**Kick-off: six-axis seam welding robot**

Makers of thin-sheet tanks and housings need leak-tight edge seams from one robot that serves several fixtures. We will sell them a floor-mounted six-axis robot with its stand and a resistance seam welding head, about 120 sets a year. It is a middle-priced machine. Cost matters, but a stopped line costs the customer more.

**Work**
- Carries 165 kg at the tool face, welding head included, with the centre of mass up to 250 mm out from the face and 150 mm to the side.
- Reaches at least 2.4 m from its vertical axis to the wrist centre, with fixtures all round and no blind sector.
- Speed: at least 90°/s on the three main axes and 130°/s on the wrist.
- With all services fitted, the wrist rolls ±180°, bends ±110° and twists ±150°.
- Returns to a taught point within ±0.3 mm.
- Welds 0.5 + 0.5 mm steel sheet at 2 m/min or more, up to 60 mm in from a flat edge, at 50 % duty.

**Fits to**
- Tool face to ISO 9409-1-125-6-M10.
- Robot mounting face 350 mm above the floor, to suit existing fixtures. Floor fixing within a 1 m square.
- Existing control and weld cabinets: three-phase 200 V, 7.5 kW for the arm, and a separate 500 V, 1 kHz weld supply.
- Air at 6 to 8 bar. Cooling water at 6 l/min and 4 bar.
- Complete set no heavier than 1,700 kg, movable by crane or by forklift with tines up to 150 x 60 mm.

**Surroundings:** fenced indoor cell, weld spatter, occasional water leaks.

**Making:** we have a general machine, sheet-metal and welding shop with some printing. Foundries, forges, moulders, heat treaters, platers and catalogue suppliers are within reach.

# The design

**What the load asks**

1. **Worst pose.** The load weighs 165 × 9.81 = 1,619 N. With the wrist straight, its centre lies horizontally up to 1.75 m from the elbow axis and 2.86 m from the shoulder axis. That is 2,830 N m at the elbow and 4,630 N m at the shoulder, before the links' own weight.

2. **Wrist.** The centre of mass lies √(475² + 150²) = 498 mm from axis 5. Bend and roll must each hold 806 N m, and twist 1,619 × 0.15 = 243 N m.

**Arm layout**

3. **A serial arm with the elbow drive in its joint.** The lower arm is 1,150 mm long. The wrist centre lies 1,225 mm ahead of the elbow and 250 mm above it. With the arm 76° forward, reach is 285 + 1,116 + 1,250 = 2,651 mm. A parallel linkage would keep the elbow drive low, but its bars restrict the elbow's swing. Carrying the 81 kg of motor and reducer costs about 890 N m at the shoulder, so the shoulder needs a balancer.

4. **A spring balancer.** About 450 kg of links at a mean of about 1.06 m add 4,700 N m, so the shoulder sees about 9,300 N m. Its motor gives 28.4 × 201 × 0.85 = 4,850 N m. A counterweight 0.5 m behind the axis would need about 900 kg, which breaks the mass limit. Two nested springs of about 80 N/mm together, squeezed by about 305 mm, pull 24.4 kN on a 0.185 m lever and return 4,500 N m at full reach. The worst pose for the motor is nearer 45° forward with the forearm level: there the springs return 16.7 kN × 0.161 m = 2,700 of about 7,800 N m. The remaining 5,100 N m is above the motor's continuous rating, but within its 12,100 N m peak. The reducer's 5,400 N m leaves only 6 %, less than the link weights may be out. Before release, the balancer needs stronger springs that return at least 1.1 × 5,100 − 4,850 = 760 N m more in this pose, a tenth of the need being kept for the estimated link weights; their stress, their room in the housing and the load on the pins have to be worked out. The model still has the two weaker springs.

5. **Wrist motors behind the forearm.** Placed in the wrist, they would add mass at the far end and need cables through moving joints. Here they end just in front of the elbow axis. A hollow reducer turns the forearm, and two concentric shafts drive bend and twist through mitre and spur gears.

**Drives and joints**

6. **Two motor sizes.** Three 4.4 kW and three 1.3 kW servos, all with brakes, drive cycloidal reducers whose own bearings carry the links; axis 5 has one more bearing in the fork's far cheek. At 110°/s (18.3 rpm) and 201:1 the shoulder motor runs at 3,685 rpm, under its 4,000 limit.

| Axis | Speed, °/s | Rated torque, N m | Needed to hold, N m |
|---|---|---|---|
| 1 swing | 110 | 4,300 | acceleration only |
| 2 shoulder | 110 | 4,850 | about 5,100 |
| 3 elbow | 110 | 4,850 | about 3,800 |
| 4 roll | 175 | 925 | 806 |
| 5 bend | 150 | 960 | 806 |
| 6 twist | 240 | 500 | 243 |

The wrist figures leave out the wrist's own small weight. At full reach, swing inertia is about 2,600 kg m². The peak of 10,700 N m gives 4.1 rad/s², so full speed takes about half a second.

7. **A tipping stop for the full turn.** A fixed stop would lose the angle taken up by itself, the dog and the pads. A lever that tips 15° either way lets axis 1 cover ±180° and still end on a polyurethane buffer.

8. **Bolted wrist joints.** Eight M10 screws hold the fork by friction: 8 × 45 kN × 0.15 × 76 mm = 4,100 N m, against a 2,400 N m roll peak. Six M10 on the bend reducer give 2,065 N m, so a 12 mm diamond dowel takes the other 335 N m. A spigot centres each joint and a diamond dowel clocks it, so the dowel's distance from the centre may differ by 0.1 mm either way.

**Structure**

9. **Ductile iron behind, aluminium in front.** Base, turret, lower arm, elbow and balancer housing are ductile iron. Forearm, fork and bend housing are A356-T6, because their weight loads both elbow and shoulder. The forearm tube is 132 mm across with a 10 mm wall. Where it starts to widen, the load causes 1,619 × 995 / 108,800 = 15 MPa.

10. **A welded stand.** An S235 box 700 mm square, with 8 mm walls, lifts the mounting face to 350 mm. Its floor plate is 840 mm square. About 11 kN m of overturning across the 1.07 m anchor diagonal puts about 10 kN on one M24 anchor, before acceleration and without counting the robot's weight. The pull at an emergency stop has to be worked out.

**Seam head**

11. **Short overhung wheels.** Long electrode arms would reach deeper but add mass and a larger current loop. The seam needs only 60 mm. The treads run 75 mm ahead of the frame.

12. **Force and current.** Wheels of 216 mm have a 4 mm tread. A tandem cylinder presses with (1,963 + 1,649) mm² × 0.8 MPa = 2.9 kN at 8 bar and about 2.2 kN at 6 bar. The transformer gives 8 kA, or 2 kA per millimetre of tread.

13. **Current path.** At 50 % duty, 8 kA is 5.7 kA rms. The 70 x 18 mm shunt carries 4.5 A/mm². Three 2 kA contact bands feed each shaft, only 6 % above the rms current; how evenly they share it, and their heating, are to be tested. Phenolic bushes and supports, nylon washers under the sleeve screws, and air gaps keep both poles off the frame. The front bearing land sees 3.75 kN on 40 x 22 mm, or 4.3 MPa.

**Cables and hoses**

14. **Through axis 1.** An outside loop would sweep the fixtures. A tube with a 120 mm bore, lined at both ends, takes everything through the hollow reducer. Half a turn over 0.35 m is about 510°/m, so cores and thin pairs run loose and fine-stranded, in sleeves. Thicker jacketed cable starts on the turret.

15. **Round the forearm.** Weld cables and hoses hang in loops round a spun drum, which gives them length for ±205° of roll. A steel guard shields them beside axis 5.

**How it is made, at 120 sets a year**

- Large links: sand castings. The volume does not repay permanent dies, and cores give closed, hollow sections. They need draft, feeders and 4 mm of machining stock.
- Stand, drum and connector box: laser-cut, bent or rolled, and welded. The stand's top is faced and drilled after welding.
- Shafts and bearing carriers: turned. Bearing seats on the gear shafts are ground.
- Spur gears: hobbed in 16MnCr5, case-hardened, with bores and datum faces ground. The flanks are not ground, so the wrist's spur meshes are cut with 0.16 to 0.2 mm of play.
- Head plates: sawn and milled, or laser-cut. Dowel holes are reamed with the frame screwed together square.
- Battery box and tube liners: sintered PA12, which needs no tooling.
- Bought: motors, reducers, mitre gears, bearings, seals, buffers, transformer, cylinder, wheel gear motors, valve, rails, clamps and connectors.

**Order of assembly**

1. Weld, machine and anchor the stand.
2. Join turret, reducer 1 and base; fit the drum and the four lifting brackets; bolt the unit down with eight M20.
3. Add reducer 2, its stops, the lower arm and motors 1 and 2.
4. Close the balancer in a press and pin it on. Two jack screws line up its eye for the crank pin.
5. Add the elbow, then reducer 4 with the long shafts, the forearm, the hose drum and the other four motors.
6. Build and shim the wrist on the bench, then mount it.
7. Mount the head, lay cables and hoses, fill with grease and set the zeros with pins and a gauge.

**Service:** the drum's front shell comes off to bare the axis 1 stop. The balancer's jack screws free its crank pin. Each grease room has a nipple and a vent.

**Check against the brief**

| Target | Verdict |
|---|---|
| 165 kg at the stated offset | Missed at the shoulder for continuous work: about 5,100 N m needed with the arm 45° forward, 4,850 N m rated. Short lifts are within the peak; lasting work needs the stronger springs of point 4, and the duty cycle is to be tested. Elbow and wrist drives hold it by calculation; the roll reducer's bearings see 1,619 N × 1.32 m = 2,140 N m from the load, which is to be checked with the supplier |
| Reach 2.4 m | Met: 2.65 m |
| No blind sector | Met: ±180° |
| Speeds | Met by motor speed and gearing: 110°/s main axes, 150°/s slowest wrist axis. Not shown for lifting the full load: at 90°/s the shoulder needs 5,100 × 1.57 = 8.0 kW, and the motor's torque at that speed has to be worked out |
| Wrist ranges with services | Axis travel met: ±205°, ±130°, ±180°; not shown for the dress pack, whose bends are still to be checked and hose life to be tested |
| ±0.3 mm | To be tested |
| 0.5 + 0.5 mm at 2 m/min, 50 % duty | To be tested |
| Seam 60 mm from a flat edge | Met: 75 mm |
| Tool face | Met: six M10 on 125 mm, 80 mm pilot |
| Height 350 mm, 1 m square | Met: 350 mm, 840 mm |
| 200 V, 7.5 kW | Voltage met; power missed in the full-load lift at 90°/s, with 8.0 kW at the shoulder before losses. The buyer is to be asked whether the cabinet gives more for short lifts; if not, the springs must return more than point 4 asks. Power is also to be tested over a real cycle, since the motors total 17.1 kW |
| 500 V, 1 kHz weld supply | Met by the transformer's rating |
| Air | Pressure range met: 2.2 to 2.9 kN. The tread is laid out for 2.16 kN, so 6 bar leaves nothing for friction; if the seam needs it all, the cylinder must grow |
| Water 6 l/min at 4 bar | To be tested; the head's circuit is in series |
| 1,700 kg | Met: about 1,460 kg by estimate |
| Crane and forklift | Tines fit the 184 x 68 mm windows; lifting balance to be tested |
| Spatter and leaks | Guards, sleeves and weep holes fitted; to be tested |
| Middle price | Not costed |
| Few line stops | Not shown: the lives of reducers, wheels and dress pack, and the times to change them, have to be worked out |

**End stops of axes 1 to 3: not ready for release**

The axis 1 buffer absorbs 1.1 kJ, while a full-speed swing at full reach holds about 4.8 kJ. As drawn, the brakes must take the rest, and a struck buffer is replaced. If they fail, the arm can break through its stop and hurt someone. Before release, the stop must be made to take the whole swing alone. At 8 J/cm³ that asks for about 600 cm³ of polyurethane at each end, against 141 cm³ now, or for another kind of absorber. Its room beside the lever, and the blow on lever, pin, dog and the base's cheeks, have to be worked out.

The stops of axes 2 and 3 fall short too. At 110°/s the load alone holds ½ × 165 × 2.86² × 1.92² = 2.5 kJ about the shoulder, where the buffers absorb 2.1 kJ in front and 1.0 kJ at the rear, and 0.9 kJ about the elbow, where they absorb 0.6 kJ. The links add to both. These stops need the same work before release; the model still has the small buffers on all three axes.

**Trade-offs I accept, and one still open**

- Play in the gears, mostly the unground ones, gives up to about 1.3 arcmin at axis 6 and 0.6 at axis 5, by estimate, without the reducers' own play.
- Near the ends of travel the hose sleeves bend tighter than is usual, so the dress pack is a wearing part. This stays open: the bends must be compared with the makers' least radii, and the loops lengthened where they fall short.
- The live lower sleeve has 4.5 mm of air in its block, against 6 mm at the face plate.
- Head side plates are a marked set, so a spare is reamed in place.
- The balancer's eye cap has only 0.05 mm of room, so some will need fitting by hand.

design.py (build123d, millimetres) builds the pieces and their assembly, and ends with product, the parts list, where each made piece names the folder of its shop programs. Its other words: bodies: what moves as one, the first standing still; joins: how the copies of a body hold; joints: a tree, each at 0 in the pose drawn; stops: copies that meet at the end of a range; loops: pins that close a linkage; couples: gears, screws, belts and cables; followers: pushed along until they touch; springs: their two ends; order: each copy with the way it comes from, and how far; show: about six seconds of the product at work; stands: false if it is held, hung or bolted down; mounted: what a wall, door or bench holds; pushed: stays until it is moved on; yearly: how many are made in a year; spec: the ratings, loads, sizes and flows of such a product; drives: what moves each axis; tools: tool points with their payload; harnesses: wires and cables with their ends, holds and runs, cut to length; tolerances: datums, sizes and fits that matter, by piece. Part 1 of 8:

FILE: design.py
"""Six-axis welding robot for 165 kg, on its riser, with shipping brackets, dress pack and seam welding head.

The arm works in the XZ plane and reaches toward -X. NEAR is the side of the main motors, FAR that of the lower arm.
"""
import functools
import math
from bisect import bisect
from itertools import accumulate
from types import SimpleNamespace as Sizes

from build123d import *


UP, DOWN, REAR, FRONT, FAR, NEAR = (0, 0, 1), (0, 0, -1), (1, 0, 0), (-1, 0, 0), (0, 1, 0), (0, -1, 0)


def polar(radius, angle):
    return radius * math.cos(math.radians(angle)), radius * math.sin(math.radians(angle))


def circle_of(count, pitch_circle, start=0, without=()):
    """A bolt circle."""
    return [polar(pitch_circle / 2, start + 360 * k / count) for k in range(count) if k not in without]


def between_cranks(each, pitch_circle, step):
    """The bolts of a reducer's carrier: three groups, which lie between its crankshafts."""
    return [polar(pitch_circle / 2, post + step * (k - (each - 1) / 2)) for post in (60, 180, 300) for k in range(each)]


def corners(width, height):
    return [(sx * width / 2, sy * height / 2) for sx, sy in ((1, 1), (-1, 1), (-1, -1), (1, -1))]


def shifted(points, at, turn=0):
    c, s = polar(1, turn)
    return [(at[0] + x * c - y * s, at[1] + x * s + y * c) for x, y in points]


# ---------------------------------------------------------------- Axes and pose
SHOULDER_OUT, SHOULDER_UP = 285, 650
LOWER_ARM, ELBOW_OFFSET, FOREARM, WRIST = 1150, 250, 1225, 225
SWING, LEAN, DROOP, ROLL, TWIST = -70, 33, 4, -180, 100
SWING_RANGE = (-180, 180)
SHOULDER_RANGE = (-76, 60)  # forward, back
ELBOW_RANGE = (-66.5, 170)  # against the lower arm, which gives -142.5 to 230 against the horizon
ROLL_RANGE, BEND_RANGE, TWIST_RANGE = (-205, 205), (-130, 130), (-180, 180)
OVERRUN = 1  # from the end of a range, where the controller halts the axis, to its buffer

# ---------------------------------------------------------------- Shop standards
PITCH = {3: 0.5, 4: 0.7, 5: 0.8, 6: 1, 8: 1.25, 10: 1.5, 12: 1.75, 16: 2, 20: 2.5, 24: 3}
CLEARANCE = {3: 3.4, 4: 4.5, 5: 5.5, 6: 6.6, 8: 9, 10: 11, 12: 13.5, 16: 17.5, 20: 22, 24: 26}
COUNTERBORE = {4: 8, 5: 10, 6: 11, 8: 15, 10: 18, 12: 20, 16: 26, 20: 34}
CAP_HEAD = {3: (5.5, 2.5), 4: (7, 3), 5: (8.5, 4), 6: (10, 5), 8: (13, 6), 10: (16, 8), 12: (18, 10), 16: (24, 14), 20: (30, 17)}
STOCK, DRAFT = 4, 2  # on castings
PLATE_STOCK = 2  # on a face of cut plate that is milled
PRESS, CLOSE, SLIP = 0.012, 0.02, 0.04  # a light press that only centres (k5, M6), a motor's shaft (h6), a spigot (g6)
PILOT = 3  # how deep a reducer's carrier sits in its link
WHEEL_KEY, WRIST_KEY = (Sizes(form="A", w=6, h=6, length=length, in_shaft=3.5, in_hub=2.8) for length in (20, 25))  # DIN 6885; hollow shafts take a smaller key than solid ones
KEY, TUBE_KEY = (Sizes(form="B", w=6, h=6, length=length, in_shaft=3.5, in_hub=2.8) for length in (18, 14))  # square ends bear all along: 92 and 59 MPa at peak torque
RUN_OUT = 2.5  # of a keyseat, beyond a square-ended key
SUN_KEY = Sizes(form="A", w=5, h=5, length=32, in_shaft=3, in_hub=2.3)
CENTRE_KEY, MAIN_KEY = (Sizes(form="A", w=10, h=8, length=length, in_shaft=5, in_hub=3.3) for length in (22, 50))
CIRCLIPS = {d: Sizes(groove=groove, width=width, t=t, rim=rim, land=land, grams=grams) for d, groove, width, t, rim, land, grams in (  # DIN 471; 42 is DIN 472, 160 a snap ring
    (14, 13.4, 1.1, 1, 17.6, 1.4, 0.6), (20, 19, 1.3, 1.2, 24.2, 1.7, 1), (30, 28.6, 1.6, 1.5, 35.6, 2.4, 3), (40, 37.5, 1.85, 1.75, 46.3, 4, 6), (42, 44.5, 1.85, 1.75, 36.3, 3.15, 5),
    (50, 47, 2.15, 2, 57.2, 4.5, 10), (70, 67, 2.65, 2.5, 80, 4.5, 22), (160, 157.6, 2.65, 2.5, 170, 3.6, 46))}
SET_SCREW, SET_SCREW_L = 6, 8  # ISO 4026, square to the key
WASHER_T = 1.6
TOOTHED, CONICAL = {6: (11, 6.4, 0.7), 8: (15, 8.4, 0.8)}, {6: (14, 6.4, 1.5), 8: (18, 8.4, 2)}  # washers DIN 6798 and 6796: outside, bore, thickness; drawn pressed flat
CORD, GROOVE_W, GROOVE_H = 2.5, 3.4, 2  # O-rings are squeezed 20 % and fill 72 % of the groove
PORT, PORT_PITCH = 10, 1  # M10x1 for grease, water and air
BEND_K = 0.43
# Axes 1 to 3 end on blocks of hard polyurethane, struck over their whole face. Squeezed by 40 % they bear 38 MPa and have taken 8 J/cm3; they are renewed after a hit
SWING_BUFFER, REAR_BUFFER, FRONT_BUFFER, ELBOW_BUFFER = (Sizes(width=width, height=height, length=length, screws=[(way * (width / 2 - 10), 0) for way in (1, -1)])
                                                         for width, height, length in ((80, 40, 50), (70, 45, 45), (70, 45, 90), (60, 32, 45)))  # 1.1, 1.0, 2.1 and 0.6 kJ
BUFFER_PLATE, BUFFER_GAP, STOP_T, STOP_SUNK, STOP_DOWEL = 6, 3, 45, 13, 16  # BUFFER_GAP: to the reducer's case
SLOT_W, SLOT_PLAY = STOP_DOWEL + 0.1, 1  # for a stop's second dowel
ZERO_PIN, GAUGE_PIN = 10, 8  # axes 1 to 3 are set to zero by a pin through both links, 4 to 6 by a gauge with a pin in each

# ---------------------------------------------------------------- Riser, base and shipping brackets
RISER_H, RISER_W, RISER_T = 350, 700, 8
FLOOR_PLATE, FLOOR_T, TOP_PLATE, TOP_T, TOP_OPENING = 840, 20, 724, 23, 200
ANCHORS = corners(760, 760)
EARTH_LUG_L, EARTH_LUG_T, EARTH_LUG_AT = 105, 25, (-TOP_PLATE / 2, 330, -12)  # the riser's earthing lug, welded to the top plate's edge
STUD_SIZES, M12_NUT = [(18, 11, 11, 86), (86, 17, 44, 124)], (12, 18, 10.8)  # each stud: how far out, half the lug's height there, its top, its length
BASE_W, BASE_T, DECK_Z, DECK_T = 736, 27, 172, 30
FOOT_X, FOOT_BOLTS, FOOT_T = 320, (280, 335), 55
BRACKET_BOLTS = [at for y in FOOT_BOLTS for at in corners(2 * FOOT_X, 2 * y)]
BASE_BOLTS, BASE_SEAT = [*corners(2 * FOOT_X, 448), *corners(448, 2 * FOOT_X)], 21  # eight M20 hold the robot down
BASE_DOWELS, BASE_DOWEL, DOWEL_SHANK = corners(588, 614)[::2], 16, 12  # a round and a diamond pin
TUNNEL_W, TUNNEL_H = 200, 112
EARTH_AT = (255, 290, 20)  # a bare seat for the plant's earth conductor
BASE_CLAMP_X, BASE_CLAMP_Y, BASE_CLAMP_Z, TRAY_T = 350, 44, 62, 8  # on a tray that comes out with the connector panel
TRAY_BONDS, FRAME_BOND, RING_LUG_T = [(400, -2), (422, -2), (444, -2)], (400, 120), 1  # bare seats for the earth wires of panel and box
SWING_INLET, INLET_R, INLET_Z, INLET_FACE, DRUM_HOLE = 120, 92, 157, 214, 30  # grease goes into reducer 1 from below, at this angle
SWING_ZERO = polar(297, 110)
LEVER_R, LEVER_Z, LEVER_L, LEVER_W, LEVER_T, LEVER_TILT = 266, 56, 210, 50, 40, 15  # the stop lever of axis 1 stands at the front; LEVER_R: its inner face
LEVER_PIN, LEVER_PIN_L, LEVER_BUFFER, CLEVIS_R, CLEVIS_TOP = 20, 80, 103, 323, 82  # LEVER_BUFFER: from the pin to the buffers' middle
DOG_R, DOG_W, DOG_FOOT, DOG_H, DOG_SCREWS, DOG_DOWEL = 291, 130, 30, 62, [(-46, 0), (46, 0)], 20  # under the turret's rear
DRUM_D, DRUM_T, DRUM_H, DRUM_GAP = 660, 2, 264, 24  # DRUM_GAP: half the angle of its opening for the tunnel
DRUM_ENDS, DRUM_LAP, LAP_SCREWS_Z = (-54, 144), 5, (40, 132, 224)  # the rear part's angles; the front shell laps over its ends, behind the brackets
SHELL_R, SHELL_ENDS = DRUM_D / 2 + DRUM_T, (DRUM_ENDS[1] - DRUM_LAP, DRUM_ENDS[0] + 360 + DRUM_LAP)
DRUM_LUG_R, DRUM_LUG_T, DRUM_LUGS, DRUM_PADS = 346, 5, (45, 135, 315), circle_of(4, 672, 45)
DRUM_WINDOW, DRUM_COVER, DRUM_COVER_SCREWS = (4, 165, 225), (6, 140, 250), (151, 239)  # at the front: half the angle, bottom, top
DRUM_DRAIN = (180, 45)
BOX_W, BOX_X, BOX_TOP, BOX_T, BOX_END_T = 340, 480, 172, 2, 5
PANEL_W, PANEL_H, PANEL_T, PANEL_Z, PANEL_WINDOW = 328, 128, 4, 104, (302, 103)
PANEL_SCREWS = [(x, y) for x in (-158, 0, 158) for y in (-58, 58)]
MULTI_SOCKETS, MULTI_SCREWS = [(80, -32), (80, 32)], corners(130, 32)  # size 24B housings, 57 wide over their levers
WELD_SOCKET, CONTROL_SOCKET, BULKHEADS = (-90, -20), (-66, 24), [(-12, -26), (-40, -26), (-26, -2)]
BATTERY_BOX, BATTERY_WALL, BATTERY_AT = (76, 112, 46), 3, (410, -70)
BATTERY_BOARD, BOARD_SCREWS, BOARD_AT = (52, 72), corners(44, 64), (0, 12, 9)
CELLS_AT, HOLDER_PEGS = [(-9, -20), (9, -20)], [(-6, 2.75), (6, 49.25)]  # AA holders
LID_SCREWS, BATTERY_EARS, EAR_T = corners(65, 101), [(-46, 0), (46, 0)], 8

# ---------------------------------------------------------------- Bought drives
MAIN_MOTOR = Sizes(name="AC servo motor 4.4 kW 200 V, 28.4 N m, to 4000 rpm, 180 frame, with shaft seal, 24 V brake and absolute encoder", square=180, flange=18, pilot=114.3, spigot=3,
                   screws=circle_of(4, 200, 45), screw=12, shaft=35, shaft_l=65, seal=(35, 45, 4), key=MAIN_KEY, key_z=-37, set_z=-36, body=160, cap=120, length=228,
                   rotor=(108, 106), brake=(110, 45), power=(40, 128, 102), signal=(17, 205, 72), kg=24)  # rotor and brake: diameter, length; sockets: thread, height, reach of the mouth
WRIST_MOTOR = Sizes(name="AC servo motor 1.3 kW 200 V, 8.3 N m, to 4000 rpm, 130 frame, with shaft seal, 24 V brake and absolute encoder", square=130, flange=12, pilot=110, spigot=6,
                    screws=circle_of(4, 145, 45), screw=8, shaft=22, shaft_l=55, seal=(22, 30, 4), key=WRIST_KEY, key_z=-24, set_z=-15, body=112, cap=86, length=170,
                    rotor=(68, 58), brake=(98, 16), power=(17, 128, 55), signal=(12, 156, 55), kg=9)
SWING_RV = Sizes(name="hollow cycloidal reducer 440, 4300 N m, 40:1", d=440, flange=540, z0=100, z1=130, length=140, bore=136, sun=164, nose=360, face_ring=200,
                 case_bolts=circle_of(18, 500, 10), case_screw=16, case_tapped=False, bolts=between_cranks(4, 310, 18), screw=16, ratio=40, kg=112)
SHOULDER_RV = Sizes(name="cycloidal reducer 370, 5400 N m, 201:1", d=370, flange=456, z0=50, z1=80, length=110, bore=60, sun=29, nose=232, face_ring=150,
                    case_bolts=circle_of(30, 426, without=(0, 1, 2)), case_screw=12, case_tapped=True, bolts=between_cranks(4, 186, 20), screw=16, ratio=201, kg=82)
ELBOW_RV = Sizes(name="cycloidal reducer 290, 4900 N m, 201:1", d=290, flange=344, z0=50, z1=80, length=100, bore=60, sun=22.5, nose=232, face_ring=150,
                 case_bolts=circle_of(16, 318), case_screw=12, case_tapped=False, bolts=SHOULDER_RV.bolts, screw=16, ratio=201, kg=57)
ROLL_RV = Sizes(name="hollow cycloidal reducer 200, 980 N m, 68:1", d=200, flange=250, z0=30, z1=55, length=80, bore=46, sun=60, nose=160, face_ring=90,
                case_bolts=circle_of(12, 226), case_screw=10, case_tapped=False, bolts=between_cranks(3, 128, 24), screw=10, ratio=68, kg=19)
BEND_RV = Sizes(name="cycloidal reducer 160, 980 N m, 76:1", d=160, flange=190, z0=35, z1=50, length=65, bore=24, sun=20, nose=128, face_ring=117,
                case_bolts=circle_of(12, 176), case_screw=8, case_tapped=False, bolts=between_cranks(2, 102, 20), screw=10, ratio=76, kg=9.5)
TWIST_RV = Sizes(name="cycloidal reducer 140, 500 N m, 41:1", d=140, flange=170, z0=30, z1=45, length=62, bore=36, sun=32, nose=112, face_ring=56,
                 case_bolts=circle_of(12, 156), case_screw=6, case_tapped=False, bolts=between_cranks(3, 98, 20), screw=8, ratio=41, kg=6.8)
INPUT_HUB, INPUT_PINION_L = 56, 21  # reducers 2 and 3: a hub on the motor's shaft, and ahead of it a sun of 12 teeth to planets of 60; 1 + 40 x 5 = 201
MOTOR_SHARES = {"frame": 0.34, "stator": 0.33, "rotor": 0.21, "bearing": 0.008, "brake": 0.089, "encoder": 0.015, "O-ring": 0.0002, "seal": 0.0002}  # of the unit's mass, for each copy
REDUCER_SHARES = {"case": 0.37, "carrier": 0.34, "bearing": 0.018, "disc": 0.09, "crank": 0.021, "seal": 0.001, "O-ring": 0.0002, "face ring": 0.0002, "input": 0.01}

# ---------------------------------------------------------------- Turret; its origin is on axis 1, on the flange of reducer 1
TURRET_Z = DECK_Z + SWING_RV.z1
AXIS_2 = (-SHOULDER_OUT, SHOULDER_UP - TURRET_Z)
RIM_H, ROOF_Z, GEAR_ROOM_H = 28, 66, 48
WALL_NEAR, WALL_FAR, FRAME_NEAR, RING_R = -35, 15, -62, 243
SHOULDER_MOTOR_Y = -83
SWING_MODULE, SWING_PINION, SWING_GEAR, SWING_GEAR_Z, SWING_FACE = 2.5, 24, 112, 14, 24
SWING_MOTOR_ANGLE, SWING_MOTOR_Z, SWING_BOSS_FLAT = -80, 156, 80
SWING_MOTOR_AT = polar(SWING_MODULE * (SWING_PINION + SWING_GEAR) / 2, SWING_MOTOR_ANGLE)
B6010, PINION_BEARING_Z = (50, 80, 16), 44  # carries the swing pinion just above its teeth
SLEEVE_1, TUBE_D, TUBE_BORE, TUBE_COLLAR, TUBE_SEAT, TUBE_SEAL = 160, 130, 120, 146, 20, (160, 12)
RIM_SCREWS, RIM_SEAT, RIM_RING_T = circle_of(18, 610, 0, without=(0, 1, 2, 3, 4, 5, 8, 9, 10)), 26, 8
TURRET_CLAMP, TURRET_CLAMP_TURN = (-50, 215, 105), 30
MOTOR_CLAMP, MOTOR_CLAMP_TURN = (-175, -155, 68), 135
TURRET_TWIN, TURRET_TWIN_TURN = (205, 75, 88), -82
CHEEK_TWIN, CHEEK_TWIN_TURN = (130, 384, 270), 95
INDEX_AT = (AXIS_2[0] - 25, -5, AXIS_2[1] + RING_R + 2)
INDEX_SCREWS, INDEX_DOWELS, INDEX_H, INDEX_PIN_Z = [(-22, -6), (22, 6)], [(-13, 8), (13, -8)], 32, 10
SHOULDER_DOG, SHOULDER_STOPS, SHOULDER_STOP_HALF = 94, (-18, 234), 33  # the dog's angle on the arm; the stops' on reducer 2, and from their middle to their face
DOG_PLAY = 2  # between a dog of the lower arm and the reducer's flange
STOP_BOLTS, STOP_PINS = ([polar(213, angle) for angle in angles] for angles in ((-12, 0, 12), (-24, 24)))
STOP_THREADS, SHOULDER_DOWELS = ([at for turn in SHOULDER_STOPS for at in shifted(points, (0, 0), turn)] for points in (STOP_BOLTS, STOP_PINS))
CRADLE_R, CRADLE_T, CRADLE_Y = 234, 24, 88  # a rib under reducer 2, behind the wall
SWING_GREASE, SHOULDER_GREASE = [(-95, -95), (60, 122)], [polar(156, 100), polar(156, -100)]

# ---------------------------------------------------------------- Balancer; its origin is between the pivots, Z toward its tail
CRANK, PIVOT_BACK, BALANCER_Y = 185, 600, 165
PIVOT = (AXIS_2[0] + PIVOT_BACK, AXIS_2[1])
CHEEK_GAP, CHEEK_T, PIVOT_D, PIVOT_HEAD, PIVOT_SCREWS = 150, 55, 60, 16, circle_of(6, 100)  # CHEEK_GAP: from the middle to each cheek
CAN_R, CAN_WALL, CAN_FRONT, CAN_TAIL, CAN_BOSS, CAN_MOUTH = 138, 11, -240, 238, 146, 240
CAN_SCREWS, CAP_SCREWS, CAP_T = circle_of(12, 263, 15), circle_of(4, 125, 45), 4
ROD_WAY, CAN_VENTS = 56, circle_of(6, 78)
END_PLATE_T, SEAT_T, SEAT_STEP = 20, 20, 8
ROD_D, ROD_THREAD, ROD_L, EYE_R, EYE_T, EYE_SHANK, BUSH_D = 45, 24, 490, 45, 45, 90, 65
BUSH_FLANGE, BUSH_FLANGE_T, WIPER, EYE_SEAL = 78, 24, (45, 55, 7), (50, 58, 4)
EYE_BEARING, PIVOT_BEARING = (50, 62, 35), (42, 55, 20)
CRANK_PIN_D, CRANK_BORE, EYE_CAP_T, EYE_SCREWS = EYE_BEARING[0] - SLIP, 45, 4, circle_of(4, 76, 45)
CRANK_SEAT, CRANK_DRAW = CRANK_BORE - CLOSE, circle_of(2, 34, 90)  # the pin slides in, and two M8 in its head draw it
# Without the crank pin the spring seat lies on a stop in the housing, 3 mm beyond its place with the arm upright. Two M12 screws in the tail jack it off, until the pin is free
CAN_STOP, CAN_JACKS = EYE_SHANK + ROD_L + 20 + SEAT_T - (PIVOT_BACK - CRANK) + 3, circle_of(2, 80, 90)
# Soft and well preloaded: from upright to full reach the springs' shear stress changes by under 400 MPa, and ends at 720.
OUTER_SPRING = Sizes(outer=232, wire=24, coils=7, free=555)
INNER_SPRING = Sizes(outer=178, wire=18, coils=9, free=545)
OUTER_GUIDE, INNER_GUIDE = (spring.outer - 2 * spring.wire - 2 for spring in (OUTER_SPRING, INNER_SPRING))


def pin_to_pivot(lean):
    """From the crank pin to the balancer's pivots: back and up."""
    along, down = polar(CRANK, lean)
    return PIVOT_BACK - along, down


EYE_Z = -math.hypot(*pin_to_pivot(LEAN))
BALANCER_TILT = math.degrees(math.atan2(*pin_to_pivot(LEAN)[::-1]))
SEAT_Z = EYE_Z + EYE_SHANK + ROD_L
SPRING_Z = CAN_FRONT + 4
SPRING_L = SEAT_Z + 20 - SPRING_Z

# ---------------------------------------------------------------- Lower arm; its origin is on axis 2, Z toward axis 3
SHOULDER_Y, ELBOW_Y, ARM_FAR, ARM_PARTING, ARM_WALL = WALL_FAR + SHOULDER_RV.z1, 155, 244, 182, 11
ARM_ROWS = [(z, x0, x1, near, far, (4, 9), ARM_PARTING) for z, x0, x1, near, far in (  # along, front edge, rear edge, near face, far face
    (-165, -195, 135, 91, 238), (30, -198, 134, 91, 238), (130, -200, 118, 86, 238), (250, -192, 81, 58, 238), (325, -180, 74, 59, 238),
    (520, -140, 95, 70, 238), (700, -112, 114, 84, 238), (790, -104, 120, 91, 238), (890, -114, 124, 100, 238), (1010, -125, 135, 153, 238),
    (1120, -141, 141, 153, 238), (1292, -142, 142, 153, 238))]
SHOULDER_STEP_Y, SHOULDER_STEP_R, SHOULDER_ARCH = 96, 277, [(-66, 240, 16), (84, 240, 16), (20, 362, 18)]  # the near face steps back round the turret's ring
ELBOW_STEP_Y, ELBOW_RAMP, SCOOP_X, SCOOP_Z = 156, (825, 870), (-62, 72), 782  # and below the elbow, where motor 4 passes the ramp, with a scoop for the barrel of axis 4
HUB_R, HUB_POCKET, HUB_FLOOR = 131, 112, 33
HUB_COVER_SCREWS, HUB_COVER_T = circle_of(6, 244), 3
LUG_NEAR, LUG_FAR, LUG_R = 98, BALANCER_Y - EYE_T / 2 - 1, 50
KEEPER_Y, KEEPER_GROOVE = (LUG_NEAR + LUG_FAR) / 2, (CRANK_BORE - 4, 10.5)  # an M10 set screw keeps the crank pin in
NEAR_BEVELS, FAR_BEVELS = [(0.15, 0), (0.04, 0.04), (0.005, 0.2)], [(0, 0.3), (0.07, 0.84), (0.25, 1)]  # the room's corners, in shares of its width and depth
ARM_HOLE, ARM_HOLE_D = (7, 728), 56
CORE_PLUGS, CORE_PLUG, CORE_PITCH = [(-95, 62, 292), (88, 159, 997)], 16, 1.5  # they shut the vents of the long core
ARM_WINDOWS, ARM_WINDOW = [(-32, 385), (-8, 720)], (170, 76)
ARM_CLAMPS, ARM_TWINS, ARM_TWIN_Y = [(-40, 190), (-25, 900)], [(50, 480), (68, 860)], 264

# ---------------------------------------------------------------- Elbow housing; its origin is on axis 3
DISC_R, DISC_NEAR, DISC_FAR = 175, 32, ELBOW_Y - ELBOW_RV.z1
ELBOW_MOTOR_Y, ELBOW_RIB_Y = -14, -40  # the motor's seat, and the ribs that tie its boss to the barrel
ELBOW_BOSS_FLAT = 99  # leaves room for motor 6, and for the cutter that faces its seat
ELBOW_STOP, ELBOW_STOP_HALF, ELBOW_STOP_BOLTS = 157.5, 41, range(6, 9)  # its angle on reducer 3, from there to its faces, and the case screws that it shares
ELBOW_DOG, ELBOW_DOWELS = ELBOW_STOP + 180 - sum(ELBOW_RANGE) / 2, [polar(158, ELBOW_STOP + angle) for angle in (-32, 32)]
ELBOW_ZERO, ELBOW_ZERO_TURN = (-196, -34), -60  # the zero pin, and the angle of axis 3 at which it goes in
BARREL_REAR, BARREL_FRONT, BARREL_WALL, ELBOW_PARTING = -175, -325, 18, 45
WRIST_MODULE, WRIST_PINION, WRIST_GEAR, GEAR_FACE = 2, 28, 56, 14
WRIST_MOTOR_R = WRIST_MODULE * (WRIST_PINION + WRIST_GEAR) / 2
WRIST_MOTOR_ANGLES = {"Roll": 8, "Bend": 128, "Twist": 232}  # about axis 4, from the far side upward
GEAR_DEPTHS = {"Twist": 23, "Bend": 45, "Roll": 63}  # from the motors' flanges to each spur pair
PINION_GAP, PINION_WAY, SLEEVE_4, ROLL_GEAR_L = 8, 66, 56, 26
SHELF_Z, SHELF_T, SHELF_CLAMP, SHELF_TWIN, SHELF_TWIN_TURN = 52, 6, (-228, 118), (-311, 195), -58
SHELF_SCREWS, WEB_HOLE = [(-232, -8), (-204, 10)], (SHELF_CLAMP[0], 70)
ELBOW_GREASE, BARREL_GREASE = [polar(101, 0), polar(101, 180)], [(-232, ELBOW_OFFSET + 22), (-232, ELBOW_OFFSET - 22)]
BARREL_PAD, BARREL_SCREWS = (-314, -254, ELBOW_OFFSET + 105, ELBOW_OFFSET + 144), [(-300, -93), (-268, -93)]  # screws blank the threads for the user's equipment

# ---------------------------------------------------------------- Forearm and wrist; the origin is the wrist centre, X toward the elbow
ROLL_X = FOREARM + BARREL_FRONT - ROLL_RV.z1
MOTORS_X = FOREARM + BARREL_REAR
HUB_D, HUB_T, ROOT_T, ROOT_SPIGOT, ROOT_SCREWS = 208, 27, 18, 156, circle_of(12, 186, 15)
ROLL_OUTLET_R, SHAFT_SEAL = 38, (45, 55, 4)  # the used grease leaves reducer 4 through its carrier and the hub
FORK_X, NECK_D, NECK_T, NOSE_D, NOSE_X, FOREARM_D = 330, 172, 22, 88, 284, 132
NECK_SCREWS = [polar(76, way * 90 + angle) for way in (1, -1) for angle in (-24, -8, 8, 24)]  # driven from the wrist's side, between the cheeks
NECK_DOWEL_AT, NECK_DOWEL_IN, NECK_FLAT = (72, 0), 14, 58  # the nose centres the fork, and a diamond dowel clocks it
HOSE_DRUM_X, HOSE_DRUM_L, HOSE_CONE_L = 495, 355, 115
HOSE_DRUM_T, STANDOFF, STANDOFF_ANGLES = 2, 35, (60, 150, 240, 330)
HOSE_DRUM_R = HUB_D / 2 + STANDOFF + 0.15 + HOSE_DRUM_T
DRUM_MOUTH, DRUM_TWIN_X, DRUM_TWIN_ANGLE = NECK_D + 3, 640, 151
COLLAR_R, COLLAR_FLAT, COLLAR_STANDOFF, COLLAR_ANGLES = 82, 79, 60, (90, 210, 330)  # on the forearm, for the drum's front and its clamp
PILLAR_D, PILLAR_L, PILLAR_STUD = 20, 63, 14
CHEEK_MODULE, CHEEK_GEAR, IDLER_SHANK = 2.5, 42, 14
IDLER_X = CHEEK_MODULE * CHEEK_GEAR
CROSS_X = 2 * IDLER_X
FORK_R, THROAT_R, FORK_INNER, FORK_WEB, FORK_FLOOR = 101, 66, 60, 92, 116
FORK_BRIDGE = [(FORK_INNER + 4, FORK_R - 5, 50), (FORK_WEB + 8, FORK_R - 4, 61)]  # ties the seat of reducer 5 to the throat: how far out, radius round axis 5, half the width
CHEEK_GEAR_Y, GASKET_T = 119, 1
NECK_TWIN, NECK_TWIN_TURN, NECK_SPACER = (308, -FORK_FLOOR), 95, 20  # the spacer lifts the dress pack over the cover's dome
CHEEK_HUB_Y = CHEEK_GEAR_Y + GEAR_FACE - KEY.length
COVER_Y = FORK_FLOOR + 0.8 * GASKET_T  # the gasket is squeezed 20 %
COVER_ROWS = [(-2, FORK_R, THROAT_R), (8, 98, 65.5), (17, 88, 64), (23, 73, 60), (26, 52, 49)]  # a cover's dome: height, radius round axis 5, half the width along the gears
COVER_ROOM = [(-2, 95, 58.5), (6, 92, 58), (17, 74, 57), (21, 54, 51)]
COVER_BOSS, COVER_GRIP, COVER_PORT_H = 7.5, 9, COVER_ROWS[-1][0]
FORK_COVER_SCREWS = [(x, way * y) for x, y in (polar(FORK_R + 1, 140), (84, 65), (180, 62), *shifted([polar(THROAT_R, 40)], (CROSS_X, 0))) for way in (1, -1)]
COVER_PORTS = [(IDLER_X / 2, 40), (1.5 * IDLER_X, -40)]  # between the gears
LARGE_MITRE = Sizes(module=2.5, teeth=32, face=14)
SMALL_MITRE = Sizes(module=2.5, teeth=20, face=10)
SMALL_BACK, CROSS_BACK, BEVEL_L = 42, 56, 21  # from the apex to the back of a bevel gear, and its bore's length
# Teeth are thinned by so many modules. The wrist's spur meshes have 0.16 to 0.2 mm of play as hobbed, of which the quench takes up to 0.08, and its mitre pairs are shimmed to 0.05.
# Bores and datum faces are ground after hardening. The shop has no gear grinder, so the flanks get this play and a vibratory polish instead
SWING_THINNING, WRIST_THINNING, MITRE_THINNING = 0.06, 0.04, 0.01
SHIM = 0.5  # chosen at assembly, in steps of 0.05: one behind a mitre gear sets its mesh, one under its circlip takes up the rest
TUBE_HUB, TUBE_SET_Z, THRUST_T = 56, 60, 2
NOSE_SCREWS, NOSE_RING_X = circle_of(4, 75, 45), 312
SHAFT_D, TUBE_SHAFT_D, TUBE_SHAFT_BORE, NEEDLE_SPAN = 20, 40, 25, 60
B6004, B6908, B6014, B6206, HK2016 = (20, 42, 12), (40, 62, 12), (70, 110, 20), (30, 62, 16), (20, 26, 16)  # bore, outside, width
CARTRIDGE_D, CARTRIDGE_Y, CARTRIDGE_FLANGE, CARTRIDGE_T, CARTRIDGE_SCREWS = 86, 62, 114, 10, circle_of(4, 100, 45)
BEND_Y, TRUNNION_D, TRUNNION_T, TRUNNION_SCREWS, SUPPORT_Y = 50, 60, 8, circle_of(6, 92), 72
TRUNNION_SEAL = (65, 110, 12)
HAND_R, BEND_DOWEL, BEND_DOWEL_IN, BEND_DOWEL_AT = 78, 12, 15, (50, 0)  # the spigot centres the carrier; a diamond dowel clocks it, and shares the peak torque with its screws
FLANGE_D, FLANGE_T = 160, 20
TWIST_SEAT = WRIST - FLANGE_T - TWIST_RV.z1
TWIST_BEARINGS, RETAINER_Z, RETAINER_T, RETAINER_SCREWS = 64, 132, 3, circle_of(4, 76, 45)
HEAD_CLOCK = 120  # from the head's X to the flange's dowel; at the zero of axis 6 the dress pack has equal slack both ways
TOOL_BOLTS, TOOL_PILOT, TOOL_DOWEL = circle_of(6, 125, 30), 80, polar(62.5, HEAD_CLOCK)  # ISO 9409-1-125-6-M10
GUARD_Y, GUARD_T, GUARD_TWIN, GUARD_BOLTS = -212, 6, (-24, -112), (9, 10, 11)

# ---------------------------------------------------------------- Clamps for harness and hoses
CLAMP = Sizes(width=68, height=50, grip=49, length=32, bores=[0], inserts=[27], screws=[(-26, 0), (26, 0)])
BASE_CLAMP, CORE_CLAMP, CONDUIT_CLAMP = (Sizes(**{**vars(CLAMP), "inserts": [d]}) for d in (28, 21, 34))
SLEEVE = 44  # the bore of the dress pack's two textile sleeves, a black one for the weld cables and one for the hoses, which is white where it loops
TWIN, CLAMP_PLATE_T = Sizes(width=112, height=54, grip=54, length=30, bores=[-28, 28], inserts=[SLEEVE + 1] * 2, screws=[(0, -8), (0, 8)]), 3
SWING_CLAMP = Sizes(**{**vars(TWIN), "width": 72, "height": 40, "grip": 40, "bores": [-18, 18], "inserts": [18, 26]})  # the twin clamps at both ends of axis 1
DRUM_CLAMP = Sizes(**{**vars(TWIN), "grip": 53, "length": 54, "screws": [(0, -15), (0, 15)]})
NECK_CLAMP = Sizes(**{**vars(TWIN), "inserts": [SLEEVE + 1, 26]})  # along the forearm the hoses have only a braid
TWIN_SIZES = [SWING_CLAMP] * 2 + [TWIN] * 4 + [DRUM_CLAMP, NECK_CLAMP, TWIN, TWIN]
WELD_BORES = [0, 1, 1, 0, 0, 1, 0, 0, 1, 1]  # the side of each twin clamp that takes the weld cables

# ---------------------------------------------------------------- Seam welding head; its origin is on the tool flange
HEAD_IN, HEAD_SIDE_T, HEAD_FRONT, HEAD_BACK, HEAD_TOP_T, HEAD_L, FACE_T, BACK_T = 68, 15, -110, 130, 25, 640, 20, 15
HEAD_OUT = HEAD_IN + HEAD_SIDE_T
TOP_SCREWS_Y, FACE_SCREWS_Z, BACK_SCREWS_Z = (-90, 0, 105), (-50, -200, -420, -615), (-165, -465)
WHEEL_D, WHEEL_T, WHEEL_Y, UPPER_Z = 216, 16, -177, -302
TREAD = 4  # 2 kA and 540 N to the millimetre: for sheet up to 0.5 + 0.5 mm, at 2 to 3 m a minute
WHEEL_GAP, LIFT, WEAR = 0.5, 15, 10  # the cylinder keeps so much stroke in hand for worn and dressed wheels
LOWER_Z = UPPER_Z - WHEEL_D - WHEEL_GAP
WHEEL_SCREWS, WHEEL_PILOT = circle_of(6, 60), 9
CARRIER_D, CARRIER_T, CARRIER_Y, CARRIER_FLAT = 184, 28, -134, 88
SLEEVE_D, SLEEVE_SEAT, SLEEVE_BORE, SLEEVE_END, SLEEVE_FLAT = 80, 52, 40, -16, 36
SLEEVE_RELIEF, REAR_BUSH_L, FRONT_LAND = SLEEVE_BORE + 0.5, 12, 22  # the shaft runs on its two ends only: 4 MPa in front, 2.5 at the rear
BANDS_Z, BAND_W, BAND_GROOVE = (95, 112, 129), 14, 42.4  # three sprung contact bands for 2 kA each
INSULATION, AIR_GAP, NOSE_SEAL = 2, 6, (40, 47, 4)  # neither pole touches the frame
BUSH_SCREWS, BUSH_GRIP, CARRIER_DOWELS = circle_of(4, 70, 15), 18, circle_of(2, 112)
SLEEVE_SCREWS_Y, SLEEVE_PORTS_Y, GEARMOTOR_SCREWS = (-77, -61, -45, -29), (-47, -66), circle_of(4, 66, 45)
RAIL_X, RAIL_SCREWS_Z, CARRIAGE_SCREWS = 60, (-235, -295, -355), corners(26, 26)  # size 15 profile rail
CARRIER_SCREWS = [(side * RAIL_X + x, y) for side in (1, -1) for x, y in CARRIAGE_SCREWS]
SPACER_SCREWS, SPACER_BORE = corners(110, 96), 89  # the bore passes between the carrier's inner threads
CYLINDER_Z, CYLINDER_L, CYLINDER_W = -174, 130, 66
CYLINDER_SCREWS = [(x, CYLINDER_Z + z) for x in (-25, 25) for z in (8, CYLINDER_L - 8)]
TRANSFORMER, TRANSFORMER_Z, TRANSFORMER_SCREWS = (150, 122, 204), -278, [(-50, 85), (50, 85), (-50, -85), (10, -85)]
TRANSFORMER_COVER = 36
BUS_T, BUS_FRONT, BUS_REAR, TONGUES_Z = 10, HEAD_FRONT + FACE_T + AIR_GAP, HEAD_BACK - BACK_T - AIR_GAP, (-290, -350)
TONGUE_SCREWS = [shifted(corners(20, 20), (90, z)) for z in TONGUES_Z]
SUPPORT, SUPPORTS_AT = (70, 44, HEAD_IN - SLEEVE_FLAT - BUS_T), [(30, -325), (-3, -464)]  # two insulators carry both bus bars on the side plate
SUPPORT_SCREWS, SUPPORT_THREADS, SUPPORT_GRIP = [(-12, 12), (12, -12)], [(-27, 0), (27, 0)], 8
SHUNT_W, SHUNT_T, SHUNT_Z, SHUNT_BOW_Z = 70, 18, -378, -405  # 4.5 A/mm2 and 115 W at 50 % duty, between two water-cooled ends
SHUNT_GRIP = 15  # under the washers, where its solid end lies on the sleeve
TERMINAL, TERMINALS_Y, TERMINAL_Z = (62, 88, 66), (-39, 31), -396
TERMINAL_SCREWS, TERMINAL_GRIP = [(y, SHUNT_Z - TERMINAL_Z) for y in (-18, 18)], TERMINAL[2] - 8
WATER_X = HEAD_OUT + 15
MANIFOLD, MANIFOLD_AT, MANIFOLD_PORTS, MANIFOLD_SCREWS = (120, 70, 30), (55, -605), (-47, -19, 19, 47), [(-35, -24), (35, -24)]
MANIFOLD_BACK = [(x, 0) for x in MANIFOLD_PORTS[:2]]  # to and from the lower wheel
VALVE, VALVE_AT, VALVE_SCREWS = (90, 80, 76), (15, -432), [(-30, 0), (30, 0)]
HEAD_FOOT_T, HEAD_FOOT_H, HEAD_FOOT_Y, HEAD_FOOT_SCREWS = 4, 86, -48, [(y, 8 - HEAD_L) for y in (-60, -86)]  # HEAD_FOOT_Y: where its cheeks end
HATCH_AT, HATCH_SCREWS, HEAD_TWIN, HEAD_TWIN_TURN = (-54, -548), corners(60, 110), (105, -106), 35


# ================================================================ Features
NOTED = []


def piece(make):
    """Builds a piece once, and keeps the table of its features with the function, for its programs."""
    @functools.wraps(make)
    @functools.cache
    def built():
        NOTED.clear()
        part = make()
        built.features = list(NOTED)
        return part
    return built


def note(kind, **sizes):
    NOTED.append(Sizes(kind=kind, **sizes))


def side(way, x=0, y=0, z=0):
    """The plane through a point that looks that way."""
    return Plane((x, y, z), x_dir=FAR if abs(way[0]) == 1 else REAR, z_dir=way)


def seat(way, x=0, y=0, z=0, turn=0):
    """The place of a piece whose Z axis points that way."""
    return side(way, x, y, z).location * Rot(0, 0, turn)


def radial(angle, radius, z):
    """The plane that touches a cylinder about Z."""
    return Plane((*polar(radius, angle), z), x_dir=UP, z_dir=(*polar(1, angle), 0))


def flipped(points):
    """A pattern as seen from the opposite side."""
    return [(x, -y) for x, y in points]


def outline(*points):
    """A polygon of (x, y) or (x, y, corner radius)."""
    face = Face(Wire.make_polygon([p[:2] for p in points]))
    if face.normal_at().Z < 0:
        face = Face(Wire.make_polygon([p[:2] for p in points[::-1]]))
    for x, y, radius in (p for p in points if len(p) == 3):
        face = face.fillet_2d(radius, [face.vertices().sort_by_distance((x, y, 0))[0]])
    return face


def lathed(*points):
    """The solid of a section of (radius, z) or (radius, z, corner radius) about Z."""
    return Solid.revolve(Plane.XZ * outline(*points), 360, Axis.Z)


def ring(outside, bore, z0, z1):
    return lathed((bore / 2, z0), (outside / 2, z0), (outside / 2, z1), (bore / 2, z1))


def block(x0, x1, y0, y1, z0, z1):
    return Solid.make_box(x1 - x0, y1 - y0, z1 - z0, Plane((x0, y0, z0)))


def oblong(x0, x1, y0, y1, radius):
    return outline((x0, y0, radius), (x1, y0, radius), (x1, y1, radius), (x0, y1, radius))


def disc(radius, at=(0, 0)):
    return Pos(*at) * Face(Wire.make_circle(radius))


def belt(first, second, apart):
    """The outline round two circles on the X axis."""
    angle = math.degrees(math.acos((first - second) / apart))
    a, b = (Vector(*polar(first, way * angle)) for way in (1, -1))
    c, d = (Vector(*polar(second, way * angle)) + Vector(apart, 0) for way in (-1, 1))
    return Face(Wire([Edge.make_three_point_arc(a, (-first, 0), b), Edge.make_line(b, c),
                      Edge.make_three_point_arc(c, (apart + second, 0), d), Edge.make_line(d, a)]))


def drafted(plane, face, height, edge=0, draft=DRAFT):
    """A cast boss or slab that rises from a plane, with draft and a rounded edge."""
    solid = Solid.extrude_taper(face, (0, 0, height), draft)
    if edge:
        solid = solid.fillet(edge, solid.faces().sort_by(Axis.Z)[-1].edges())
    return plane.location * solid


def parted(face, y, near, far, edge):
    """A cast slab of an (x, z) outline, with draft both ways from its parting at y."""
    return drafted(side(NEAR, y=y), face, near, edge).fuse(drafted(side(NEAR, y=y), face, far, edge).mirror(side(NEAR, y=y)))


def pierced(face, y, half):
    """A cast window of an (x, z) outline, which narrows from both sides to the parting at y."""
    cone = drafted(side(NEAR, y=y + half), face, half)
    add([cone, cone.mirror(side(NEAR, y=y))], mode=Mode.SUBTRACT)


def ridged(way, pull, *at):
    """Gives a cast face that looks that way a degree of draft to both sides of the parting."""
    fall = 200 * math.tan(math.radians(1.2))
    add(Plane(at, x_dir=pull, z_dir=way).location * Solid.extrude(side(NEAR, y=200) * outline((-200, -fall), (0, 0), (200, -fall), (200, 10), (-200, 10)), (0, -400, 0)),
        mode=Mode.SUBTRACT)


def cut_at(plane, points, cutter):
    add([plane.location * Pos(x, y) * cutter for x, y in points], mode=Mode.SUBTRACT)


def faced(plane, face, stock=STOCK + 1):
    """Mills a pad that stands free down to the plane."""
    note("face", plane=plane, face=face, stock=stock)
    add(plane.location * Solid.extrude(face, (0, 0, stock)), mode=Mode.SUBTRACT)


def pocketed(plane, face, depth):
    """Mills a pocket with a convex outline."""
    note("pocket", plane=plane, face=face, depth=depth)
    add(plane.location * Solid.extrude(face, (0, 0, -depth)), mode=Mode.SUBTRACT)


def bored(plane, d, depth, points=((0, 0),), cored=0, lead=1):
    """A round seat with a lead-in chamfer; cored: the hole that is there before."""
    note("bore", plane=plane, points=points, d=d, depth=depth, cored=cored, lead=lead)
    mouth = [(d / 2, -lead), (d / 2 + lead, 0)] if lead else [(d / 2, 0)]
    cut_at(plane, points, lathed((0, -depth), (d / 2, -depth), *mouth, (0, 0)))


def drilled(plane, points, d, depth, through=True, reamed=False):
    note("hole", plane=plane, points=points, d=d, depth=depth, through=through, reamed=reamed)
    cut_at(plane, points, ring(d, 0, -depth, 0))


def drill_point(plane, points, d, depth):
    """The 118 degree floor of a hole that is drilled in a jig."""
    cut_at(plane, points, lathed((0, -depth - 0.3 * d), (d / 2, -depth), (0, -depth)))


def pin_holes(plane, d, depth, points=((0, 0),)):
    """Blind and reamed, for dowels and gauge pins."""
    drilled(plane, points, d, depth, through=False, reamed=True)
    if d >= STOP_DOWEL:
        drill_point(plane, points, d, depth)


def gallery(plane, d, depth, at=(0, 0)):
    """A drilling that ends in another."""
    drilled(plane, [at], d, depth, through=False)
    drill_point(plane, [at], d, depth)


def cleared(plane, points, screw, grip, sunk=0):
    """Clearance holes; the heads bear on the plane, in counterbores that reach so far above it."""
    if sunk:
        note("counterbore", plane=plane, points=points, d=COUNTERBORE[screw], height=sunk)
        cut_at(plane, points, ring(COUNTERBORE[screw], 0, 0, sunk))
    drilled(plane, points, CLEARANCE[screw], grip)

def tapped(plane, points, screw, depth, through=False, pitch=None, drill=None):
    """Threads, plain at their major diameter; a blind one is drilled three pitches deeper."""
    pitch = pitch or PITCH[screw]
    drill = depth if through else drill or depth + 3 * pitch
    note("thread", plane=plane, points=points, d=screw, pitch=pitch, depth=depth, drill=drill, through=through)
    core = (screw - pitch) / 2
    end = [(0, -depth)] if through else [(0, -drill), (core, -drill), (core, -depth)]
    cut_at(plane, points, lathed(*end, (screw / 2, -depth), (screw / 2, 0), (0, 0)))


def grease_way(plane, depth, through=True):
    """The thread for a nipple or plug, and a drilling on from it."""
    tapped(plane, [(0, 0)], PORT, 7, pitch=PORT_PITCH)
    if through:
        drilled(plane, [(0, 0)], 5, depth)
    else:
        gallery(plane, 5, depth)


def steps_of(steps, start, edge, way):
    """(radius, z) along a row of (diameter, length), with a chamfer on every outer corner but those of rings' grooves and of grooves in a bore; way is 1 outside and -1 in a bore."""
    points, z = [], start
    grooves = [k for k in range(1, len(steps) - 1) if steps[k - 1][0] == steps[k + 1][0] and (steps[k][1] <= GROOVE_W or way < 0 and steps[k][0] > steps[k + 1][0])]
    for k, (d, length) in enumerate(steps):
        r = d / 2
        rises = [way * (d - steps[j][0]) / 2 * (j not in grooves) if 0 <= j < len(steps) else math.inf for j in (k - 1, k + 1)]
        first, last = (bool(d) and rise > 1.5 * edge for rise in rises)
        points += [(r - way * edge, z), (r, z + edge)] if first else [(r, z)]
        z += length
        points += [(r, z - edge), (r - way * edge, z)] if last else [(r, z)]
    return points


def clip_groove(d):
    return CIRCLIPS[d].groove, CIRCLIPS[d].width


def clip_end(d, fit=PRESS):
    """The rows that end a seat: a circlip's groove, and the land beyond it."""
    return [clip_groove(d), (d + fit, CIRCLIPS[d].land)]


def length_of(steps):
    return sum(length for _, length in steps)


def turned(outside, inside=(), start=0, edge=0.5):
    """The section of a turned piece, from its rows of (diameter, length) outside and in the bore."""
    outer = steps_of(outside, start, edge, 1)
    inner = steps_of(inside or [(0, outer[-1][1] - start)], start, edge, -1)
    note("turned", outer=outer, inner=inner)
    return Plane.XZ * outline(*outer, *inner[::-1])


def blank(sketch, thickness):
    """Extrudes a piece that is cut from sheet or plate."""
    note("blank", face=sketch.faces()[0], thickness=thickness, bends=[])
    extrude(sketch.faces()[0], thickness, dir=UP)


def setback(thickness):
    """What the flat loses on each leg of a square bend, against its outside size; the inner radius is 1.5 thicknesses."""
    return 2.5 * thickness - math.pi / 4 * (1.5 + BEND_K) * thickness


def folded(sketch, thickness, bends):
    """Folds a flat upward along lines across X; bends are (x, angle), and what lies before the first stays flat."""
    flat, radius, far = sketch.faces()[0], 1.5 * thickness, 5000
    note("blank", face=flat, thickness=thickness, bends=bends, radius=radius)
    sheet, place, start, solids = Solid.extrude(flat, (0, 0, thickness)), Location(), -far, []
    for x, angle in bends:
        allowance = math.radians(angle) * (radius + BEND_K * thickness)
        end = x - allowance / 2
        hinge = Pos(end, 0, thickness + radius)
        zone = sheet & block(end, end + allowance, -far, far, -1, far)
        solids += [place * (sheet & block(start, end, -far, far, -1, far)),
                   place * Solid.revolve(zone.faces().sort_by(Axis.X)[0], angle, Axis(hinge.position, NEAR))]
        place, start = place * hinge * Rot(0, -angle, 0) * hinge.inverse() * Pos(-allowance, 0), end + allowance
    add([*solids, place * (sheet & block(start, far, -far, far, -1, far))])


def keyseat(d, z, key=KEY, out=0):
    """The seat of a parallel key in a shaft along Z, on its +X side; out is 1 or -1 if it runs out of the shaft's end that way."""
    low, high = (way * (key.length / 2 + (8 if out == way else RUN_OUT)) for way in (-1, 1))
    pocketed(side(REAR, d / 2 + 1, 0, z), key_outline(key) if key.form == "A" else oblong(-key.w / 2, key.w / 2, low, high, RUN_OUT), key.in_shaft + 1)


def key_outline(key):
    if key.form == "B":
        return outline(*corners(key.w, key.length))
    return Rot(0, 0, 90) * Pos((key.w - key.length) / 2, 0) * belt(key.w / 2, key.w / 2, key.length - key.w)


def keyway(d, z0, z1, key=KEY):
    note("keyway", w=key.w, to=d / 2 + key.in_hub, z0=z0, z1=z1)
    add(block(0, d / 2 + key.in_hub, -key.w / 2, key.w / 2, z0, z1), mode=Mode.SUBTRACT)


def set_screw_hole(hub, bore, z):
    tapped(radial(90, hub / 2, z), [(0, 0)], SET_SCREW, (hub - bore) / 2 + 1, through=True)


def flank(module, teeth, backlash, steps=4):
    """(radius, half the tooth's angle) from root to tip of a 20 degree involute."""
    pitch = module * teeth / 2
    base, root, tip = pitch * math.cos(math.radians(20)), pitch - 1.25 * module, pitch + module

    def involute(radius):
        angle = math.acos(min(base / radius, 1))
        return math.tan(angle) - angle

    half = (math.pi * module / 2 - backlash) / (2 * pitch) + involute(pitch)
    low = root + 0.35 * module
    radii = [low + (tip - low) * k / steps for k in range(steps + 1)]
    return [(root, math.degrees(half - involute(low) + 0.19 * module / root)), *((r, math.degrees(half - involute(r))) for r in radii)]


def hobbed(module, teeth, z0, z1, thinning=WRIST_THINNING):
    """Cuts spur teeth into a blank, with a tooth on +X."""
    backlash = thinning * module
    note("teeth", module=module, teeth=teeth, z0=z0, z1=z1, backlash=backlash)
    step, rows = 360 / teeth, flank(module, teeth, backlash)
    left, right = [Vector(*polar(r, a)) for r, a in rows], [Vector(*polar(r, step - a)) for r, a in rows]
    over = [Vector(*polar(rows[-1][0] + module, a)) for a in (rows[-1][1], step - rows[-1][1])]
    rim = Wire([*Wire.make_polygon([left[1], left[0], right[0], right[1]], close=False).edges(), Edge.make_spline(right[1:]),
                *Wire.make_polygon([right[-1], over[1], over[0], left[-1]], close=False).edges(), Edge.make_spline(left[1:])])
    gap = Pos(0, 0, z0) * Solid.extrude(Face(rim), (0, 0, z1 - z0))
    add([Rot(0, 0, k * step) * gap for k in range(teeth)], mode=Mode.SUBTRACT)


def meshing(teeth, driver_teeth, toward, driver_turn=0):
    """How far a spur gear is turned to mesh with its driver, from which it lies in that direction."""
    return toward + 180 - (180 - driver_teeth * (toward - driver_turn)) / teeth


# ================================================================ Sculpted bodies
def cross_section(x, y0, y1, z0, z1, fullness, mid):
    """The outline across X, widest at mid; fullness (above, below): 2 is an ellipse, 9 nearly square. Both halves have draft."""
    y, half, edges = (y0 + y1) / 2, (y1 - y0) / 2, []
    for high, power in zip((z1 - mid, z0 - mid), fullness):
        lean = math.tan(math.radians(1.5)) * abs(high)
        turns = [k * math.pi / 400 for k in range(401)]
        rise = [math.sin(t) ** (2 / power) if 0 < k < 400 else 0 for k, t in enumerate(turns)]
        fine = [Vector(x, y + (half - lean * r) * math.copysign(abs(math.cos(t)) ** (2 / power), math.cos(t)), mid + high * r) for t, r in zip(turns, rise)]
        run = [0, *accumulate((b - a).length for a, b in zip(fine, fine[1:]))]
        spots = [(bisect(run, s := run[-1] * k / 20) - 1, s) for k in range(1, 20)]
        points = [fine[0], *(fine[i] + (fine[i + 1] - fine[i]) * ((s - run[i]) / (run[i + 1] - run[i])) for i, s in spots), fine[-1]]
        ways = [Vector(0, -lean, way * high).normalized() * (run[-1] / 20) for way in (1, -1)]
        edges.append(Edge.make_spline(points, ways, parameters=list(range(21)), scale=False))
    return Wire(edges)


def barrel_end(row, depth):
    """Rows that close an end as a barrel about Z."""
    x, y0, y1, z0, z1, fullness, mid = row
    y, rows = (y0 + y1) / 2, []
    for f in (0.12, 0.2, 0.3, 0.4, 0.5, 0.6, 0.7, 0.8, 0.87, 0.93, 0.97, 0.99, 1):
        fz = 1 - (1 - f) ** 4 * 1.3
        rows.append((x + depth * (1 - math.sqrt(1 - f * f)), y + (y0 - y) * f, y + (y1 - y) * f, mid + (z0 - mid) * fz, mid + (z1 - mid) * fz, fullness, mid))
    return rows


def lofted(rows, at, count=40):
    """A smooth solid along X through rows (x, y0, y1, z0, z1, fullness, mid), taken at even steps on curves that don't overshoot them."""
    sizes = [row[:5] for row in rows]
    steps = [math.hypot(b[0] - a[0], max(abs(v - u) for u, v in zip(a[1:], b[1:]))) for a, b in zip(sizes, sizes[1:])]
    rates = [[(v - u) / h for u, v in zip(a, b)] for a, b, h in zip(sizes, sizes[1:], steps)]
    slopes = [rates[0], *([2 * p * q / (p + q) if p * q > 0 else 0 for p, q in zip(a, b)] for a, b in zip(rates, rates[1:])), rates[-1]]
    sections = []
    for i in range(count):
        s, k = i * sum(steps) / (count - 1), 0
        while k < len(steps) - 1 and s > steps[k]:
            s, k = s - steps[k], k + 1
        t, h = s / steps[k], steps[k]
        row = [(1 + 2 * t) * (1 - t) ** 2 * a + t * (1 - t) ** 2 * h * p + t * t * (3 - 2 * t) * b + t * t * (t - 1) * h * q
               for a, b, p, q in zip(sizes[k], sizes[k + 1], slopes[k], slopes[k + 1])]
        sections.append(at * cross_section(*row, *rows[0][5:]))
    return Solid.make_loft(sections)


# ================================================================ Riser
@piece
def make_floor_plate():
    with BuildPart() as plate:
        with BuildSketch() as flat:
            RectangleRounded(FLOOR_PLATE, FLOOR_PLATE, 5)
            Circle(270, mode=Mode.SUBTRACT)  # lets the welder in
            with Locations(*ANCHORS):
                Circle(CLEARANCE[24] / 2, mode=Mode.SUBTRACT)
        blank(flat.sketch, FLOOR_T)
    return plate.part


@piece
def make_riser_wall():
    """Two of the four walls; its square end butts on the other copy."""
    first, second = RISER_W - RISER_T - setback(RISER_T), RISER_W - setback(RISER_T)
    with BuildPart() as wall:
        with BuildSketch() as flat:
            Rectangle(first + second, RISER_H - FLOOR_T - TOP_T, align=(Align.MIN, Align.CENTER))
        folded(flat.sketch, RISER_T, [(first, 90)])
    return wall.part
